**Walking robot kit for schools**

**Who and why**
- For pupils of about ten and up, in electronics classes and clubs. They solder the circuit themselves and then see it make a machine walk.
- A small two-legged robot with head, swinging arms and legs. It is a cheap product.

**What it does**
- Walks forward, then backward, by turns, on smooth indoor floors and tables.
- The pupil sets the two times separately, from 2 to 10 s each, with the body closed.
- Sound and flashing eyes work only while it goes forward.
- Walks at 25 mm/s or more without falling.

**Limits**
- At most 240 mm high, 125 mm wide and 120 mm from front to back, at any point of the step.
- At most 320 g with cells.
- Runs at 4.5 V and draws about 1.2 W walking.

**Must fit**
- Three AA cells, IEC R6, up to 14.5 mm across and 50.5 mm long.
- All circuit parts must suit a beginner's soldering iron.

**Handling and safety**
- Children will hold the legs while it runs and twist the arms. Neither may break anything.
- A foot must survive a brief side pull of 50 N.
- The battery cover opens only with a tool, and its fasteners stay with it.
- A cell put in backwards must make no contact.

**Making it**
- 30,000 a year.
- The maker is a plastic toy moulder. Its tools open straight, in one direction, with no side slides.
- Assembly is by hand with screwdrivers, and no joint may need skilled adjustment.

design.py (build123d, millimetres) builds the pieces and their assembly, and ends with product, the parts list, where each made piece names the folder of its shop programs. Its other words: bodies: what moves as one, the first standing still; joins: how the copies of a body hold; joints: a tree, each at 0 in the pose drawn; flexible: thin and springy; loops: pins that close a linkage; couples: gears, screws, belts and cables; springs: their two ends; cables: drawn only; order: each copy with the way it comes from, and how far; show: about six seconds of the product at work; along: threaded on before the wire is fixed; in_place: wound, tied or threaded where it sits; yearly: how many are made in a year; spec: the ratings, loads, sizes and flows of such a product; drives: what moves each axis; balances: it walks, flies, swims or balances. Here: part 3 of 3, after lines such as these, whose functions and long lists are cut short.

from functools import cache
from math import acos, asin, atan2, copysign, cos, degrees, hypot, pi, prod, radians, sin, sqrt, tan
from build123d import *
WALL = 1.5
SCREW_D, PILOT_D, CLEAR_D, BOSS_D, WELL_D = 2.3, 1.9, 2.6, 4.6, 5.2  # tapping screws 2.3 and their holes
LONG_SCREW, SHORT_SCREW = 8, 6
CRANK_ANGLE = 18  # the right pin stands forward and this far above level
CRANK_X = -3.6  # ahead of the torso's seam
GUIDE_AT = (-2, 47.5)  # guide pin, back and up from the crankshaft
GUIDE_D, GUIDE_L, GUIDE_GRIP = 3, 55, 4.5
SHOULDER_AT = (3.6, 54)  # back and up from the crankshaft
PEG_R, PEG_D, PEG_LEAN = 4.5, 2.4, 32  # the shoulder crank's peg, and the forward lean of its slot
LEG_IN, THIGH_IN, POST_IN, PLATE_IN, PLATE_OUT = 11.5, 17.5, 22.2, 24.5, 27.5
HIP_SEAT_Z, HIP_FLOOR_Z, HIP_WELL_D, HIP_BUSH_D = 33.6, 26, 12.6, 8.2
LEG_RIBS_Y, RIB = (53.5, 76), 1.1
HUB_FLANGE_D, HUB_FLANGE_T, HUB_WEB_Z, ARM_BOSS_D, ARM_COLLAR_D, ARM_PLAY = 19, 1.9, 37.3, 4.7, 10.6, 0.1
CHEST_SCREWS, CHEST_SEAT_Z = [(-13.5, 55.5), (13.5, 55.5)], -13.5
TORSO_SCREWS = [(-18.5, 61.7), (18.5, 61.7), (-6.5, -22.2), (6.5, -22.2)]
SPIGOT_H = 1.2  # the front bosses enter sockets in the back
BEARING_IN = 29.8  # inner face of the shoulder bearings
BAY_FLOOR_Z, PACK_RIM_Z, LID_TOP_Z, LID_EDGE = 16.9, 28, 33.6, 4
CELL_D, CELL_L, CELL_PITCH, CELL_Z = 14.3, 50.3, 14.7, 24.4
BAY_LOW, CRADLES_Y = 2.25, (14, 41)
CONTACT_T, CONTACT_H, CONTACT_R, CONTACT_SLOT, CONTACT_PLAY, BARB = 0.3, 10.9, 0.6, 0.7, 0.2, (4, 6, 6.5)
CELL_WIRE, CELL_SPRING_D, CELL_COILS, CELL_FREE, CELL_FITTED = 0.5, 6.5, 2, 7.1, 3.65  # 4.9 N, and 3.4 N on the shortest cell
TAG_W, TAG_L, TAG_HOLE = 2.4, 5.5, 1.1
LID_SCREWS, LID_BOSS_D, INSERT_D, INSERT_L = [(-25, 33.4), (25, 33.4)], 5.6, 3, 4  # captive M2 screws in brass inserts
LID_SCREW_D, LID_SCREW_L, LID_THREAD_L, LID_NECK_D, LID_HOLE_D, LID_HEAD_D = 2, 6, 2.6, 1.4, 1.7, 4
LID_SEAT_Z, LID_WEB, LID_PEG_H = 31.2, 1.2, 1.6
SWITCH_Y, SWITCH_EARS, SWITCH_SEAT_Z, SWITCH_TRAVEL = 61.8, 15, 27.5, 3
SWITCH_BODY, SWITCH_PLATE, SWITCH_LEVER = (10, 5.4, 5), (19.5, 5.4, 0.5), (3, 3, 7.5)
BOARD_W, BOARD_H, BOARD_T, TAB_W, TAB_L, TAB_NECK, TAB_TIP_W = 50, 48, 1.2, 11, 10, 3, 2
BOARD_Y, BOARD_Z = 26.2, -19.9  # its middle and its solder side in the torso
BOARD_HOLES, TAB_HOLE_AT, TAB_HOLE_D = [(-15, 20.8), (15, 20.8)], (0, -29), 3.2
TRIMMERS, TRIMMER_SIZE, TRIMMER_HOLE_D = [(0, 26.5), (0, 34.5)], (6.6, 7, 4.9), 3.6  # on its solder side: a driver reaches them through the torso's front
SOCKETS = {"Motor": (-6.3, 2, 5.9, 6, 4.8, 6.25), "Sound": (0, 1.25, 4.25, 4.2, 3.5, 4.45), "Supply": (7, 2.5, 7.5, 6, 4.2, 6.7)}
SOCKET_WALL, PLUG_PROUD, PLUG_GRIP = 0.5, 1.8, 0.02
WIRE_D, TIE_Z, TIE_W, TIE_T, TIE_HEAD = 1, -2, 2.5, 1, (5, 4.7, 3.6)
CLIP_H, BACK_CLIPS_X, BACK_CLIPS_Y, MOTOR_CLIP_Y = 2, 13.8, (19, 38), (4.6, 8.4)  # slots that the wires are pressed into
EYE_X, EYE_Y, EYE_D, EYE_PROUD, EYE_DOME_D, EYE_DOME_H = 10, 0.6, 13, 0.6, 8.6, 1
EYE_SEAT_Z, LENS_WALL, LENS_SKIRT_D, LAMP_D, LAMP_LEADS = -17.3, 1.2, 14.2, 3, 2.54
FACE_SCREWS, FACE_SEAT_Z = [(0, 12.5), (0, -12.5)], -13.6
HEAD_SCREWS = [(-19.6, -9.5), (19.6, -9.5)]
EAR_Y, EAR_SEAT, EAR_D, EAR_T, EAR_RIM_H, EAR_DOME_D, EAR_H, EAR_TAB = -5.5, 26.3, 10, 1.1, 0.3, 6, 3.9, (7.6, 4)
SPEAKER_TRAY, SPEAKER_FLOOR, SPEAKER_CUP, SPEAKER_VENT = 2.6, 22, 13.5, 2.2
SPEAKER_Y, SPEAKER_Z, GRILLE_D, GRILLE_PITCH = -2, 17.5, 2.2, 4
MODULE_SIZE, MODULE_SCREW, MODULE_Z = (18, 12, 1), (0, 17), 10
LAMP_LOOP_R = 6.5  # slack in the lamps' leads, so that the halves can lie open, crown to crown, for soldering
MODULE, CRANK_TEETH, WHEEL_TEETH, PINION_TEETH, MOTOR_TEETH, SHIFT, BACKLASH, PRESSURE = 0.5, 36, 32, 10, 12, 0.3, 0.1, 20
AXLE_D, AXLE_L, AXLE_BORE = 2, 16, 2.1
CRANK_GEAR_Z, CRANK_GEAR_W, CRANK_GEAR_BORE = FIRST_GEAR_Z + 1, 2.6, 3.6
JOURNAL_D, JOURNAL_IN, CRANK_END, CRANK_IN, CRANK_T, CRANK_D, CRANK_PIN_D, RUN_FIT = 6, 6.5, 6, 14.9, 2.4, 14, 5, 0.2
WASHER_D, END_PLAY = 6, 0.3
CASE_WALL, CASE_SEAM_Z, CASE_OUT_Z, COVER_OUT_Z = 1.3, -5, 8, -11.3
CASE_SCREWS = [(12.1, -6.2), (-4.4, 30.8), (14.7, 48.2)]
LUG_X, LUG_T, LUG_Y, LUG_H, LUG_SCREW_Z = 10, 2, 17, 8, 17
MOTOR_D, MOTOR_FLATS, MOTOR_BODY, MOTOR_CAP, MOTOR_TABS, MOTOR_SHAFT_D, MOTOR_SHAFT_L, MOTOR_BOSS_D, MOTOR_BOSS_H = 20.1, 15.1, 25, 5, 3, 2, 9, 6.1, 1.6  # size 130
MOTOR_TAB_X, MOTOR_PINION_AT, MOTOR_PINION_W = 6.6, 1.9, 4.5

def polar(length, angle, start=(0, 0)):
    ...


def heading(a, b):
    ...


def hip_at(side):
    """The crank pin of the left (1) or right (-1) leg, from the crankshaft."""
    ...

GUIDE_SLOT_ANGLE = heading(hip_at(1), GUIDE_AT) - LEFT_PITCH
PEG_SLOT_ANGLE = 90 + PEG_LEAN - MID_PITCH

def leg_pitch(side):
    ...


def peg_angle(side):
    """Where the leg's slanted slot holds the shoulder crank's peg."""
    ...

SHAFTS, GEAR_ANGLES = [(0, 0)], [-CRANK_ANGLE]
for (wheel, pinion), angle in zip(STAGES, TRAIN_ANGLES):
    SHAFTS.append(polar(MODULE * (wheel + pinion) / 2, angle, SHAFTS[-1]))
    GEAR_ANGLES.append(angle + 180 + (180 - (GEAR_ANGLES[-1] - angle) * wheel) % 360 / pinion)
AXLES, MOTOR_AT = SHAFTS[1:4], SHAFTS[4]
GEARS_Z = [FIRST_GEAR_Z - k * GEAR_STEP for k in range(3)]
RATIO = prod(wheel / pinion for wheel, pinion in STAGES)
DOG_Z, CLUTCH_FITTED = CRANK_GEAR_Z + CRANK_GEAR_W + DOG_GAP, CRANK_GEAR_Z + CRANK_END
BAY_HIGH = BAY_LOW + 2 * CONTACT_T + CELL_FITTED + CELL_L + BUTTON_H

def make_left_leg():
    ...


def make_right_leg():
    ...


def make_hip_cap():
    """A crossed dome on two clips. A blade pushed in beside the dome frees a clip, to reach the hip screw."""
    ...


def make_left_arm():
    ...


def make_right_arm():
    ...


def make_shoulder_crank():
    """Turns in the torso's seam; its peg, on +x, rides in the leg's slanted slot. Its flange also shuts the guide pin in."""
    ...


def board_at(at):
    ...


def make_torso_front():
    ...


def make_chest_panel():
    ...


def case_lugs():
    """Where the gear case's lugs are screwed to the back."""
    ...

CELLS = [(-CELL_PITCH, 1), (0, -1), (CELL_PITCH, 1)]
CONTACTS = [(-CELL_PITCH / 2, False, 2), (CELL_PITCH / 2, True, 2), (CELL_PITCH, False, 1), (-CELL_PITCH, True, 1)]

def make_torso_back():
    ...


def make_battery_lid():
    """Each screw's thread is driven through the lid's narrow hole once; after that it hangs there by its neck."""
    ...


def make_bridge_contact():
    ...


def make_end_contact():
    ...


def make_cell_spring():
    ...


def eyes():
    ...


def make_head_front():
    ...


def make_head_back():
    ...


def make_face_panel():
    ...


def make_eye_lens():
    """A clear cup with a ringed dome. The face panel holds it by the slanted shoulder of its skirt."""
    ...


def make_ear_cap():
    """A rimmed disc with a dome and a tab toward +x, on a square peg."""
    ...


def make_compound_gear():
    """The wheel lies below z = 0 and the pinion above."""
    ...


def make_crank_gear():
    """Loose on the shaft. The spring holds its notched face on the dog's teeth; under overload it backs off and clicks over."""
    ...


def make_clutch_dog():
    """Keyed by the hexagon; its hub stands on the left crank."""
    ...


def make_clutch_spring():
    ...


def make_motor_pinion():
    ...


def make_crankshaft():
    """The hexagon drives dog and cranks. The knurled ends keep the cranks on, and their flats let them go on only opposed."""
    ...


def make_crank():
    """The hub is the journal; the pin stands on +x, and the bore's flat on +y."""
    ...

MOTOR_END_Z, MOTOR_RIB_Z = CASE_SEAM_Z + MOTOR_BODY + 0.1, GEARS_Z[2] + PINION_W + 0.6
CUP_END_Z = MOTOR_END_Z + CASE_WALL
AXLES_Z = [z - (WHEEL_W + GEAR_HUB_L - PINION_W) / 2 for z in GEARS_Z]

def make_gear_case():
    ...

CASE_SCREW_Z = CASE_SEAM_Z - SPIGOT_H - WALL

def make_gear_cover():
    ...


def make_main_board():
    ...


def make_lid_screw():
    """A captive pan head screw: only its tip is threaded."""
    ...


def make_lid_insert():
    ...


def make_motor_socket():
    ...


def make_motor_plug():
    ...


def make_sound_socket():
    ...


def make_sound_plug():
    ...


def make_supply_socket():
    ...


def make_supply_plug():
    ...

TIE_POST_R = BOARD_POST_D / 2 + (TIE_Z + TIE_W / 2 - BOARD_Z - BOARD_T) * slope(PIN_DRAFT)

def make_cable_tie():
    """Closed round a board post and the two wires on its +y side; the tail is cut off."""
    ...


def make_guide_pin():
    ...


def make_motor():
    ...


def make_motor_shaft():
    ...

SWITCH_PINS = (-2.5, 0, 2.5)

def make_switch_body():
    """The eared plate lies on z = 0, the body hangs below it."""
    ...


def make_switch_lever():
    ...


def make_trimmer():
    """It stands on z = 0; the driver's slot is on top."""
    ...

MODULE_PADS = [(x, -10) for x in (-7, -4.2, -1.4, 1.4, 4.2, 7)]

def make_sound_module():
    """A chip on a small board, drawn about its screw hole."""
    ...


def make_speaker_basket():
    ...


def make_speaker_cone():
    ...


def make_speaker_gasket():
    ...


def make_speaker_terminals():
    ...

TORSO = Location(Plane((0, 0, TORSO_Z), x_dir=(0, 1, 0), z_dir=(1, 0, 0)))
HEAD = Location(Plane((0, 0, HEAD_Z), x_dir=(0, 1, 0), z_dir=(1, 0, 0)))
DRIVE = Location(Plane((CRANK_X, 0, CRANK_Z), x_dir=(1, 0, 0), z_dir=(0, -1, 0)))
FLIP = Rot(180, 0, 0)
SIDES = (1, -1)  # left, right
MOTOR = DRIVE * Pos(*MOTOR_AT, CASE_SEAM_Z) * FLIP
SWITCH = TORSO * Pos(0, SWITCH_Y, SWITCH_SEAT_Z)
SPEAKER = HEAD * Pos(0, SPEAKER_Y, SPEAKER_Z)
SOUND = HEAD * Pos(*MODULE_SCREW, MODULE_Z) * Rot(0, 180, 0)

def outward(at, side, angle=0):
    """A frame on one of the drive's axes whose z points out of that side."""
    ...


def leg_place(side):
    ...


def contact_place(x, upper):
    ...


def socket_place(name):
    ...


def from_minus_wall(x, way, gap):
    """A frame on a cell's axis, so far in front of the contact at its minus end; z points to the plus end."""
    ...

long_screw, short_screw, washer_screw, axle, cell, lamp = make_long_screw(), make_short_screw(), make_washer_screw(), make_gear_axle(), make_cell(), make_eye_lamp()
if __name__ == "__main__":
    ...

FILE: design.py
    lens, ear, hip_cap, shoulder_crank, crank, gear = make_eye_lens(), make_ear_cap(), make_hip_cap(), make_shoulder_crank(), make_crank(), make_compound_gear()
    bridge_contact, end_contact, cell_spring, lid_screw, insert, tie, trimmer = make_bridge_contact(), make_end_contact(), make_cell_spring(), make_lid_screw(), make_lid_insert(), make_cable_tie(), make_trimmer()
    assembly = Compound(children=[
        TORSO * make_torso_back(),  # Torso back-1
        TORSO * make_torso_front(),  # Torso front-1
        TORSO * make_chest_panel(),  # Chest panel-1
        TORSO * make_battery_lid(),  # Battery lid-1
        *[contact_place(x, upper) * bridge_contact for x, upper, cells in CONTACTS if cells == 2],  # Bridge contact
        *[contact_place(x, upper) * end_contact for x, upper, cells in CONTACTS if cells == 1],  # End contact
        *[from_minus_wall(x, way, 0) * cell_spring for x, way in CELLS],  # Cell spring
        *[from_minus_wall(x, way, CELL_FITTED) * cell for x, way in CELLS],  # Cell
        SWITCH * make_switch_body(),  # Switch body-1
        SWITCH * make_switch_lever(),  # Switch lever-1
        TORSO * Pos(0, BOARD_Y, BOARD_Z) * make_main_board(),  # Main board-1
        *[TORSO * Pos(*at, BOARD_Z) * FLIP * trimmer for at in TRIMMERS],  # Trimmer
        socket_place("Motor") * make_motor_socket(),  # Motor socket-1
        socket_place("Motor") * make_motor_plug(),  # Motor plug-1
        socket_place("Sound") * make_sound_socket(),  # Sound socket-1
        socket_place("Sound") * make_sound_plug(),  # Sound plug-1
        socket_place("Supply") * make_supply_socket(),  # Supply socket-1
        socket_place("Supply") * make_supply_plug(),  # Supply plug-1
        *[TORSO * Pos(*board_at(at), TIE_Z) * tie for at in BOARD_HOLES],  # Cable tie
        HEAD * make_head_front(),  # Head front-1
        HEAD * make_head_back(),  # Head back-1
        HEAD * make_face_panel(),  # Face panel-1
        *[HEAD * Pos(x, y, EYE_SEAT_Z) * Rot(0, 0, 180 * (x < 0)) * FLIP * lens for x, y in eyes()],  # Eye lens
        *[HEAD * Pos(x, y, EYE_SEAT_Z + WALL + 1) * FLIP * lamp for x, y in eyes()],  # Eye lamp
        *[HEAD * Location(Plane((way * EAR_SEAT, EAR_Y, 0), x_dir=(0, 0, 1), z_dir=(way, 0, 0))) * ear for way in (-1, 1)],  # Ear cap
        SPEAKER * make_speaker_basket(),  # Speaker basket-1
        SPEAKER * make_speaker_cone(),  # Speaker cone-1
        SPEAKER * make_speaker_gasket(),  # Speaker gasket-1
        SPEAKER * make_speaker_terminals(),  # Speaker terminals-1
        SOUND * make_sound_module(),  # Sound module-1
        DRIVE * make_gear_case(),  # Gear case-1
        DRIVE * make_gear_cover(),  # Gear cover-1
        MOTOR * make_motor(),  # Motor-1
        MOTOR * make_motor_shaft(),  # Motor shaft-1
        MOTOR * Pos(0, 0, MOTOR_PINION_AT) * Rot(0, 0, -GEAR_ANGLES[4]) * make_motor_pinion(),  # Motor pinion-1
        *[DRIVE * Pos(*at, z - AXLE_L / 2) * axle for at, z in zip(AXLES, AXLES_Z)],  # Gear axle
        *[DRIVE * Pos(*at, z) * Rot(0, 0, angle) * gear for at, z, angle in zip(AXLES, GEARS_Z, GEAR_ANGLES[1:])],  # Compound gear
        DRIVE * Pos(0, 0, CRANK_GEAR_Z) * Rot(0, 0, -CRANK_ANGLE) * make_crank_gear(),  # Crank gear-1
        DRIVE * Pos(0, 0, DOG_Z) * Rot(0, 0, -CRANK_ANGLE) * make_clutch_dog(),  # Clutch dog-1
        DRIVE * Pos(0, 0, -CRANK_END) * make_clutch_spring(),  # Clutch spring-1
        DRIVE * Rot(0, 0, -CRANK_ANGLE) * make_crankshaft(),  # Crankshaft-1
        *[outward((0, 0), side, heading((0, 0), hip_at(side))) * crank for side in SIDES],  # Crank
        DRIVE * Pos(*GUIDE_AT, -GUIDE_L / 2) * make_guide_pin(),  # Guide pin-1
        leg_place(1) * make_left_leg(),  # Left leg-1
        leg_place(-1) * make_right_leg(),  # Right leg-1
        *[outward(hip_at(side), side) * Pos(0, 0, HIP_FLOOR_Z + END_PLAY) * washer_screw for side in SIDES],  # Hip screw
        *[outward(hip_at(side), side, leg_pitch(side)) * Pos(0, 0, HIP_SEAT_Z) * hip_cap for side in SIDES],  # Hip cap
        *[outward(SHOULDER_AT, side, peg_angle(side)) * shoulder_crank for side in SIDES],  # Shoulder crank
        DRIVE * Pos(*SHOULDER_AT) * make_left_arm(),  # Left arm-1
        DRIVE * Pos(*SHOULDER_AT) * Rot(0, 0, peg_angle(-1) - peg_angle(1)) * make_right_arm(),  # Right arm-1
        *[outward(SHOULDER_AT, side) * Pos(0, 0, HUB_WEB_Z - ARM_PLAY) * FLIP * washer_screw for side in SIDES],  # Arm screw
        *[DRIVE * Pos(*at, CASE_SCREW_Z) * FLIP * long_screw for at in CASE_SCREWS],  # Case screw
        *[TORSO * Pos(*at, CRANK_X + LUG_X) * FLIP * long_screw for at in case_lugs()],  # Lug screw
        *[TORSO * Pos(*at, SPIGOT_H + WALL) * long_screw for at in TORSO_SCREWS],  # Torso screw
        *[TORSO * Pos(*at, CHEST_SEAT_Z + WALL) * long_screw for at in CHEST_SCREWS],  # Chest screw
        *[TORSO * Pos(*at, PACK_RIM_Z) * insert for at in LID_SCREWS],  # Lid insert
        *[TORSO * Pos(*at, LID_SEAT_Z) * lid_screw for at in LID_SCREWS],  # Lid screw
        *[SWITCH * Pos(way * SWITCH_EARS / 2, 0, SWITCH_PLATE[2]) * short_screw for way in (-1, 1)],  # Switch screw
        *[TORSO * Pos(*board_at(at), BOARD_Z) * FLIP * short_screw for at in BOARD_HOLES],  # Board screw
        *[HEAD * Pos(*at, FACE_SEAT_Z + WALL) * long_screw for at in FACE_SCREWS],  # Face screw
        *[HEAD * Pos(*at, SPIGOT_H + WALL) * long_screw for at in HEAD_SCREWS],  # Head screw
        SOUND * Pos(0, 0, MODULE_SIZE[2]) * short_screw,  # Module screw-1
    ])


def spot(place, *point):
    return [round(v, 3) for v in (place * Pos(*point)).position]


def copies(name, count):
    return [f"{name}-{k + 1}" for k in range(count)]


def moulded(name, material, finish, **more):
    return {name: {"folder": name.lower().replace(" ", "_"), "material": material, "finish": finish, **more}}


def put(names, way, travel):
    return {"put": [names] if isinstance(names, str) else names, "from": way, "travel": travel}


def wire(colour, *points):
    """A PVC-covered wire of 0.2 mm2 through points (frame, x, y, z)."""
    spots = [Vector(spot(*p)) for p in points]
    ways = [(spots[min(k + 1, len(spots) - 1)] - spots[max(k - 1, 0)]).normalized() for k in range(len(spots))]
    return {"d": WIRE_D, "finish": f"{colour} plastic", "through": [["body", list(p), list(way)] for p, way in zip(spots, ways)]}


def from_plug(name, way):
    """The first points of the wire in a plug's left (-1) or right (1) pole."""
    x, pitch, _, _, high, _ = SOCKETS[name]
    x, y, z = x + way * pitch / 2, BOARD_Y + BOARD_H / 2 + PLUG_PROUD, BOARD_Z + BOARD_T + high / 2
    return (TORSO, x, y, z), (TORSO, x, y + 1.2, z + 0.2), (TORSO, x, y + 3, z + 3.2), (TORSO, x, y + 2.6, z + 7.5)


def under_tie(post, way):
    """Along the top of the left (0) or right (1) board post."""
    x, y = board_at(BOARD_HOLES[post])
    return [(TORSO, x + way * 0.55, y + TIE_POST_R + WIRE_D / 2, TIE_Z + z) for z in (-2.5, 0, 2.5)]


def to_motor(way):
    """Through the clip on the motor's cup, to the front (-1) or back (1) terminal."""
    x, y = MOTOR_AT
    clip = [(DRIVE, x + way * (WIRE_D + RIB) / 2, y + v, CUP_END_Z + 0.6) for v in (MOTOR_CLIP_Y[1] + 2, MOTOR_CLIP_Y[1], MOTOR_CLIP_Y[0], MOTOR_CLIP_Y[0] - 1)]
    return *clip, (DRIVE, x + way * 3.2, y + 1.5, CUP_END_Z + 0.9), (DRIVE, x + way * MOTOR_TAB_X, y + 0.5, TERMINAL_Z)


def along_fork(side):
    """An arm's way out: its peg leaves the leg's fork, then it comes forward."""
    x, z = polar(5.6 if side < 0 else 4.5, PEG_SLOT_ANGLE + leg_pitch(side))
    return [[round(x, 2), 0, round(z, 2)], [-50, 0, 0]]


def from_module(k):
    return (SOUND, *MODULE_PADS[k], MODULE_SIZE[2]), (SOUND, *MODULE_PADS[k], MODULE_SIZE[2] + 3)


def to_lamp(k, x):
    """From a pad of the module, round a loop under the crown, to the lamp's lead at x."""
    pad_x, pad_y = -MODULE_PADS[k][0], MODULE_SCREW[1] + MODULE_PADS[k][1]
    loop = [(HEAD, pad_x + (x - pad_x) * i / 6, *polar(LAMP_LOOP_R, 180 + 45 * i, (pad_y + LAMP_LOOP_R, 0))) for i in range(7)]
    bend = [(HEAD, x, *polar(LAMP_LOOP_R, angle, (EYE_Y + LAMP_LOOP_R, 0))) for angle in (90, 135, 180)]
    return *from_module(k), *loop, *bend, (HEAD, x, EYE_Y, LEAD_Z + 3), (HEAD, x, EYE_Y, LEAD_Z)


BACK, FRONT, RIGHT, LEFT, ABOVE, BELOW = [1, 0, 0], [-1, 0, 0], [0, 1, 0], [0, -1, 0], [0, 0, 1], [0, 0, -1]
WHITE, BLACK, BLUE = "#f2f2f2 plastic", "#16161a plastic", "#146eb4 paint"
LONG = {"bought": f"TAPPING {SCREW_D}x{LONG_SCREW}"}
SHORT = {"bought": f"TAPPING {SCREW_D}x{SHORT_SCREW}"}
WASHERED = {"bought": f"washer-head tapping screw PWA {SCREW_D}x{LONG_SCREW}, head {WASHER_D}", "material": "steel", "finish": "zinc steel", "grams": 0.4,
            "threads": [{"male": True, "d": SCREW_D, "pitch": -1, "from": [0, 0, 0], "to": [0, 0, -LONG_SCREW]}]}
CAPTIVE = {"bought": f"captive pan head screw M{LID_SCREW_D}x{LID_SCREW_L}, necked, thread {LID_THREAD_L} long", "material": "steel", "finish": "zinc steel", "grams": 0.2,
           "threads": [{"male": True, "d": LID_SCREW_D, "pitch": 0.4, "from": [0, 0, LID_THREAD_L - LID_SCREW_L], "to": [0, 0, -LID_SCREW_L]}]}
CONNECTORS = {"Motor": ("JST S2B-PH-K", "JST PHR-2", 2), "Sound": ("Molex 53048-0210", "Molex 51021-0200", 1), "Supply": ("JST S2B-EH", "JST EHR-2", 3)}  # socket, plug, amperes
MOTOR_NAME = "small brushed DC motor 130, 6 V, 9100 rpm, 0.5 A stalled, knurled shaft"
MOTOR_RPM, MOTOR_RATED, MOTOR_STALL, EFFICIENCY = 5200, 0.0003, 0.0012, 0.6  # N m, at the 4.1 V that fuse and bridge leave it; train, journals, hips and slots are greased
SPEAKER_NAME = "small loudspeaker 28 x 5, 8 ohm, 0.5 W"
SWITCH_NAME = "slide switch SPDT SS-12F15 with ears, 3 mm travel, 0.5 A 50 V"
TAG_Z, PIN_Z = BAY_FLOOR_Z - TAG_L + TAG_W / 2, SWITCH_SEAT_Z - SWITCH_BODY[2] - 3
TERMINAL_Z = MOTOR_END_Z + MOTOR_TABS - 0.6
LEAD_Z = EYE_SEAT_Z + WALL + 5
CLIP_Z = BAY_FLOOR_Z - WALL - 0.7
SPRUNG = list(zip(copies("Cell spring", 3), ("Bridge contact-1", "Bridge contact-2", "End contact-1")))

product = {
    "name": "Two-legged walking robot toy kit",
    "yearly": 30000,
    "pieces": {
        **moulded("Torso back", "ABS", WHITE),
        **moulded("Torso front", "ABS", WHITE),
        **moulded("Chest panel", "ABS", "#8cc7a1 paint"),
        **moulded("Battery lid", "ABS", WHITE),
        **moulded("Head front", "ABS", WHITE),
        **moulded("Head back", "ABS", WHITE),
        **moulded("Face panel", "ABS", BLACK),
        **moulded("Eye lens", "PS", "clear"),
        **moulded("Ear cap", "ABS", "#1a8fe0 plastic"),
        **moulded("Left arm", "ABS", WHITE),
        **moulded("Right arm", "ABS", WHITE),
        **moulded("Shoulder crank", "acetal (POM)", BLACK),
        **moulded("Left leg", "polycarbonate (PC)", BLUE),
        **moulded("Right leg", "polycarbonate (PC)", BLUE),
        **moulded("Hip cap", "ABS", BLACK),
        **moulded("Gear case", "ABS", BLACK),
        **moulded("Gear cover", "ABS", BLACK),
        **moulded("Motor pinion", "acetal (POM)", WHITE),
        **moulded("Compound gear", "acetal (POM)", WHITE),
        **moulded("Crank gear", "acetal (POM)", WHITE),
        **moulded("Clutch dog", "PA6", WHITE),
        **moulded("Crank", "acetal (POM)", BLACK),
        "Crankshaft": {"folder": "crankshaft", "material": "free-cutting steel 11SMnPb30", "finish": "zinc steel"},
        "Clutch spring": {"folder": "clutch_spring", "material": "spring steel", "finish": "steel"},
        "Bridge contact": {"folder": "bridge_contact", "material": "steel DC01", "finish": "nickel"},
        "End contact": {"folder": "end_contact", "material": "steel DC01", "finish": "nickel"},
        "Cell spring": {"folder": "cell_spring", "material": "spring steel", "finish": "nickel"},
        "Main board": {"folder": "main_board", "material": "FR4", "finish": "green"},
        "Motor": {"bought": MOTOR_NAME, "material": "steel", "finish": "zinc steel", "grams": 16.6},
        "Motor shaft": {"bought": MOTOR_NAME, "material": "steel", "finish": "steel", "grams": 0.27},
        "Switch body": {"bought": SWITCH_NAME, "material": "zinc steel", "finish": "zinc steel", "grams": 0.8},
        "Switch lever": {"bought": SWITCH_NAME, "material": "pom", "finish": BLACK, "grams": 0.1},
        "Speaker basket": {"bought": SPEAKER_NAME, "material": "zinc steel", "finish": "zinc steel", "grams": 5.2},
        "Speaker cone": {"bought": SPEAKER_NAME, "material": "paper or polyester film", "finish": "black", "grams": 0.16, "flexible": True},
        "Speaker gasket": {"bought": SPEAKER_NAME, "material": "grey board", "finish": "grey", "grams": 0.08},
        "Speaker terminals": {"bought": SPEAKER_NAME, "material": "epoxy board with solder pads", "finish": "green", "grams": 0.03},
        "Sound module": {"bought": "toy sound and LED flasher module, chip on board, 2.4 to 4.5 V, 60 mA", "material": "FR4", "finish": "green", "grams": 0.6},
        **{f"{name} socket": {"bought": f"board socket {part}, 2 poles, side entry, {amps} A", "material": "pa66", "finish": WHITE, "grams": 0.15} for name, (part, _, amps) in CONNECTORS.items()},
        **{f"{name} plug": {"bought": f"keyed crimp plug {part}, 2 poles, {amps} A", "material": "pa66", "finish": WHITE, "grams": 0.1} for name, (_, part, amps) in CONNECTORS.items()},
        "Cable tie": {"bought": "cable tie 2.5 x 100, nylon, 80 N", "material": "pa66", "finish": "black nylon", "grams": 0.3, "flexible": True},
        "Trimmer": {"bought": "leaded trimmer 200 kohm, one turn, slot on top, 6.6 x 7 x 4.9, pins at least 2.5 apart", "material": "pa66", "finish": "#146eb4 plastic", "grams": 0.4},
        "Lid insert": {"bought": f"INSERT M{LID_SCREW_D}x{INSERT_L}"},
        "Lid screw": CAPTIVE,
        "Eye lamp": {"bought": "LED 3"},
        "Cell": {"bought": "CELL AA"},
        "Gear axle": {"bought": f"ISO2338 {AXLE_D}x{AXLE_L}"},
        "Guide pin": {"bought": f"ground steel shaft {GUIDE_D} x {GUIDE_L}, chamfered", "material": "steel", "finish": "steel", "grams": 3},
        **{f"{name} screw": WASHERED for name in ("Hip", "Arm")},
        **{f"{name} screw": LONG for name in ("Case", "Lug", "Torso", "Chest", "Face", "Head")},
        **{f"{name} screw": SHORT for name in ("Switch", "Board", "Module")},
    },
    "bodies": {
        "body": ["Torso back-1"],
        "crankshaft": ["Crankshaft-1", "Crank gear-1", "Clutch dog-1", "Clutch spring-1", *copies("Crank", 2), *copies("Hip screw", 2)],
        "third gear": ["Compound gear-1"],
        "second gear": ["Compound gear-2"],
        "first gear": ["Compound gear-3"],
        "rotor": ["Motor shaft-1", "Motor pinion-1"],
        "left leg": ["Left leg-1", "Hip cap-1"],
        "right leg": ["Right leg-1", "Hip cap-2"],
        "left arm": ["Left arm-1", "Shoulder crank-1", "Arm screw-1"],
        "right arm": ["Right arm-1", "Shoulder crank-2", "Arm screw-2"],
        "switch lever": ["Switch lever-1"],
    },
    "joins": [
        ["Motor pinion-1", "Motor shaft-1", "press"],
        *[[name, "Crankshaft-1", "press"] for name in copies("Crank", 2)],
        *[[spring, plate, "solder"] for spring, plate in SPRUNG],
        *[[name, "Torso back-1", "press"] for name in copies("Lid insert", 2)],
        *[[f"{name} socket-1", "Main board-1", "solder"] for name in SOCKETS],
        *[[name, "Main board-1", "solder"] for name in copies("Trimmer", 2)],
        *[[f"{name} plug-1", f"{name} socket-1", "press"] for name in SOCKETS],
        *[[name, "Torso back-1", "tie"] for name in copies("Cable tie", 2)],
        ["Hip cap-1", "Left leg-1", "snap"],
        ["Hip cap-2", "Right leg-1", "snap"],
        *[[name, "Head front-1", "glue"] for name in copies("Eye lamp", 2) + copies("Ear cap", 2)],
        ["Speaker gasket-1", "Head back-1", "glue"],
    ],
    "joints": [
        {"name": "crank", "type": "hinge", "on": "body", "moves": "crankshaft", "at": spot(DRIVE, 0, 0, 0), "axis": LEFT},
        *[{"name": name, "type": "hinge", "on": "body", "moves": name, "at": spot(DRIVE, *at, z), "axis": LEFT} for name, at, z in zip(("third gear", "second gear", "first gear", "rotor"), SHAFTS[1:], (*GEARS_Z, CASE_SEAM_Z))],
        *[{"name": f"{name} hip", "type": "hinge", "on": "crankshaft", "moves": f"{name} leg", "at": spot(DRIVE, *hip_at(side), side * (THIGH_IN + HIP_FLOOR_Z) / 2), "axis": LEFT} for name, side in zip(("left", "right"), SIDES)],
        *[{"name": f"{name} shoulder", "type": "hinge", "on": "body", "moves": f"{name} arm", "at": spot(DRIVE, *SHOULDER_AT, side * (BEARING_IN + WALL)), "axis": LEFT} for name, side in zip(("left", "right"), SIDES)],
        {"name": "switch", "type": "slide", "on": "body", "moves": "switch lever", "at": spot(SWITCH, 0, 0, 0), "axis": RIGHT, "range": [0, SWITCH_TRAVEL]},
    ],
    "loops": [
        *[{"type": "slot", "between": [f"{name} leg", "body"], "at": spot(DRIVE, *GUIDE_AT, side * (PLATE_IN + PLATE_OUT) / 2), "axis": LEFT, "along": [cos(radians(angle)), 0, sin(radians(angle))]}
          for name, side in zip(("left", "right"), SIDES) for angle in [GUIDE_SLOT_ANGLE + leg_pitch(side)]],
        *[{"type": "slot", "between": [f"{name} leg", f"{name} arm"], "at": spot(DRIVE, *polar(PEG_R, peg_angle(side), SHOULDER_AT), side * (PLATE_IN + PLATE_OUT) / 2), "axis": LEFT, "along": [cos(radians(angle)), 0, sin(radians(angle))]}
          for name, side in zip(("left", "right"), SIDES) for angle in [PEG_SLOT_ANGLE + leg_pitch(side)]],
    ],
    "couples": [
        {"follows": "third gear", "drive": "crank", "ratio": -CRANK_TEETH / PINION_TEETH, "between": ["Compound gear-1", "Crank gear-1"]},
        {"follows": "second gear", "drive": "third gear", "ratio": -WHEEL_TEETH / PINION_TEETH, "between": ["Compound gear-2", "Compound gear-1"]},
        {"follows": "first gear", "drive": "second gear", "ratio": -WHEEL_TEETH / PINION_TEETH, "between": ["Compound gear-3", "Compound gear-2"]},
        {"follows": "rotor", "drive": "first gear", "ratio": -WHEEL_TEETH / MOTOR_TEETH, "between": ["Motor pinion-1", "Compound gear-3"]},
    ],
    "springs": [{"copy": "Clutch spring-1", "from": ["crankshaft", spot(DRIVE, 0, 0, -CRANK_END)], "to": ["crankshaft", spot(DRIVE, 0, 0, CRANK_GEAR_Z)]}],
    "drives": [{"joint": "crank", "by": ["Motor-1", "Motor shaft-1"], "rated": round(MOTOR_RATED * RATIO * EFFICIENCY, 3), "peak": round(MOTOR_STALL * RATIO * EFFICIENCY, 2), "speed": round(6 * MOTOR_RPM / RATIO)}],
    "balances": True,
    # One rail: 4.5 V from three AA cells; 0.25 A walking, 0.4 A stalled, and 0.6 A for some milliseconds at each reversal. The slide switch in the plus lead cuts it, and is the only stop.
    # Cells plus > switch > supply plug > resettable fuse, 0.5 A; cells minus > supply plug. The board's transistor bridge, 0.7 A, with four flywheel diodes, feeds the motor plug.
    # The sound plug (60 mA, going forward only) feeds the module in the head, which drives the speaker and both eye lamps, in parallel. No encoder, brake or sensor.
    # The leads are soldered to their own groups first, and plugged in while the front is off: none in the torso has slack, and clips and ties keep them from the legs.
    # The lamps' two leads join the halves of the head: they are soldered while it lies open, and their slack is coiled under the crown.
    "cables": [
        wire("red", (TORSO, -CELL_PITCH, BAY_HIGH - CONTACT_T, TAG_Z), (TORSO, -13, 54.5, 11), (TORSO, -7, 54.5, 7), (TORSO, -1.5, 59.5, 7.5), (TORSO, 0, SWITCH_Y, 13), (TORSO, 0, SWITCH_Y, PIN_Z)),
        wire("red", *from_plug("Supply", -1), (TORSO, 10.5, 52.2, -6.5), *under_tie(1, -1), (TORSO, 12, 52.5, 4.5), (TORSO, 5, 58.5, 7), (TORSO, SWITCH_PINS[2], SWITCH_Y, 13), (TORSO, SWITCH_PINS[2], SWITCH_Y, PIN_Z)),
        wire("black", *from_plug("Supply", 1), (TORSO, 12.2, 52.2, -7.8), *under_tie(1, 1), (TORSO, 17.8, 49.8, 4), (TORSO, 19.1, 46.3, 8), (TORSO, 17.6, 43.2, 11.5), (TORSO, 14.4, 42.6, 14),
             *[(TORSO, BACK_CLIPS_X, y + v, CLIP_Z) for y in BACK_CLIPS_Y[::-1] for v in (2, -2)], (TORSO, 13.3, 10, 13.8), (TORSO, CELL_PITCH - 0.7, BAY_LOW + CONTACT_T, TAG_Z)),
        wire("yellow", *from_plug("Motor", -1), (TORSO, -11.8, 52.2, -7.8), *under_tie(0, -1), (TORSO, -18.6, 49.2, 2.2), (TORSO, -21.4, 45, 1.9), *to_motor(-1)),
        wire("blue", *from_plug("Motor", 1), (TORSO, -10.2, 52.2, -6.3), *under_tie(0, 1), (TORSO, -16.2, 50.6, 3.4), (TORSO, -19.6, 48.6, 4.2), (TORSO, -21.4, 45, 4), *to_motor(1)),
        *[wire(colour, *from_plug("Sound", way), (TORSO, 0.7 * x, 56, -4), (TORSO, x, 60, -1.2), (HEAD, x, -20, -1), (HEAD, 1.6 * x, -6, -1), (HEAD, 1.7 * x, 4, 1), *from_module(k)[::-1])
          for colour, way, x, k in (("red", 1, 2.5, 1), ("black", -1, -2.5, 4))],
        *[wire("white", *from_module(k), (HEAD, x, 3, 3), (HEAD, x, -6, 4), (HEAD, x, SPEAKER_Y - 8.9, 9), (HEAD, x, SPEAKER_Y - 8.9, SPEAKER_Z - SPEAKER_TRAY - 1.3)) for k, x in ((2, 1.4), (3, -1.4))],
        *[wire(colour, *to_lamp(k, x)) for colour, k, x in (("red", 0, EYE_X + LAMP_LEADS / 2), ("black", 5, -EYE_X - LAMP_LEADS / 2))],
        *[wire(colour, *[(HEAD, x + way * LAMP_LEADS / 2, EYE_Y + way * y, LEAD_Z + z) for x, y, z in ((EYE_X, 0, -0.5), (EYE_X - 2, 3, 2), (0, 4.5, 4), (2 - EYE_X, 3, 2), (-EYE_X, 0, -0.5))]) for colour, way in (("red", 1), ("black", -1))],
    ],
    "order": [
        {"put": ["Gear case-1"]},
        put(copies("Gear axle", 3), RIGHT, 25),
        {"group": "crankshaft", "steps": [{"put": ["Crankshaft-1"]}, put("Crank-1", LEFT, 12)]},
        put("@crankshaft", LEFT, 35),
        *[put(name, RIGHT, 25) for name in ("Clutch dog-1", "Crank gear-1", "Clutch spring-1")],
        {"group": "motor", "steps": [{"put": ["Motor-1", "Motor shaft-1"]}, put("Motor pinion-1", RIGHT, 12)]},
        put("@motor", RIGHT, 42),
        *[put(name, RIGHT, 22) for name in copies("Compound gear", 3)],
        put("Gear cover-1", RIGHT, 22),
        put(copies("Case screw", 3), RIGHT, 20),
        put("Crank-2", RIGHT, 20),
        put("Guide pin-1", RIGHT, 60),
        *[step for k, (name, way) in enumerate((("Left", LEFT), ("Right", RIGHT)), 1) for step in (put(f"{name} leg-1", way, 85), put(f"Hip screw-{k}", way, 22), put(f"Hip cap-{k}", way, 10))],
        {"group": "back", "steps": [
            {"put": ["Torso back-1"]},
            put(copies("Lid insert", 2), BACK, 8),
            *[step for k, ((spring, plate), (x, way)) in enumerate(zip(SPRUNG, CELLS), 1) for step in (
                {"group": f"contact {k}", "steps": [{"put": [plate]}, put(spring, ABOVE if way > 0 else BELOW, 5)]}, put(f"@contact {k}", BACK, 20))],
            put("End contact-2", BACK, 20),
            put(["Switch body-1", "Switch lever-1"], BACK, 15),
            put(copies("Switch screw", 2), BACK, 12)]},
        put("@back", BACK, 60),
        put(copies("Lug screw", 2), FRONT, 35),
        {"group": "board", "steps": [{"put": ["Main board-1"]}, put(copies("Trimmer", 2), FRONT, 8), put([f"{name} socket-1" for name in SOCKETS], BACK, 8)]},
        put("@board", FRONT, 20),
        put(copies("Board screw", 2), FRONT, 12),
        {"put": ["Motor plug-1", "Supply plug-1"], "path": [[0, 0, 6], [-15, 0, 0]]},
        {"put": copies("Cable tie", 2), "in_place": "tied"},
        *[step for k, (name, side, inward) in enumerate((("Left", 1, RIGHT), ("Right", -1, LEFT)), 1) for step in (
            {"group": f"arm {k}", "steps": [{"put": [f"{name} arm-1"]}, put(f"Shoulder crank-{k}", inward, 12), put(f"Arm screw-{k}", inward, 22)]}, {"put": [f"@arm {k}"], "path": along_fork(side)})],
        {"group": "head", "steps": [
            {"put": ["Head front-1"]},
            put(copies("Eye lamp", 2), BACK, 25),
            put(copies("Eye lens", 2), FRONT, 16),
            put("Face panel-1", FRONT, 22),
            put(copies("Face screw", 2), BACK, 25),
            {"group": "back of head", "steps": [{"put": ["Head back-1"]}, put([f"Speaker {name}-1" for name in ("basket", "cone", "gasket", "terminals")], FRONT, 22), put("Sound module-1", FRONT, 14), put("Module screw-1", FRONT, 18)]},
            put("@back of head", BACK, 15),
            put(copies("Head screw", 2), BACK, 35),
            put("Ear cap-1", LEFT, 8),
            put("Ear cap-2", RIGHT, 8)]},
        put("@head", FRONT, 45),
        {"put": ["Sound plug-1"], "path": [[0, 0, 5], [-15, 0, 0]]},
        {"group": "front", "steps": [
            {"put": ["Torso front-1"]},
            put("Chest panel-1", FRONT, 25),
            put(copies("Chest screw", 2), BACK, 25)]},
        put("@front", FRONT, 65),
        put(copies("Torso screw", 4), BACK, 45),
        put(copies("Cell", 3), BACK, 22),
        put("Battery lid-1", BACK, 12),
        put(copies("Lid screw", 2), BACK, 16),
    ],
    "show": [
        {"move": {"switch": SWITCH_TRAVEL}, "seconds": 0.4},
        {"light": True, "seconds": 0.2},
        {"move": {"crank": 1440}, "seconds": 4.5, "steady": True},
        {"light": False, "seconds": 0.2},
        {"move": {"crank": 900}, "seconds": 1.7, "steady": True},
    ],
    "spec": {"size": [None, 112, 216], "grams": 300, "volts": 4.5, "watts": 1.2, "use": "toy"},
}
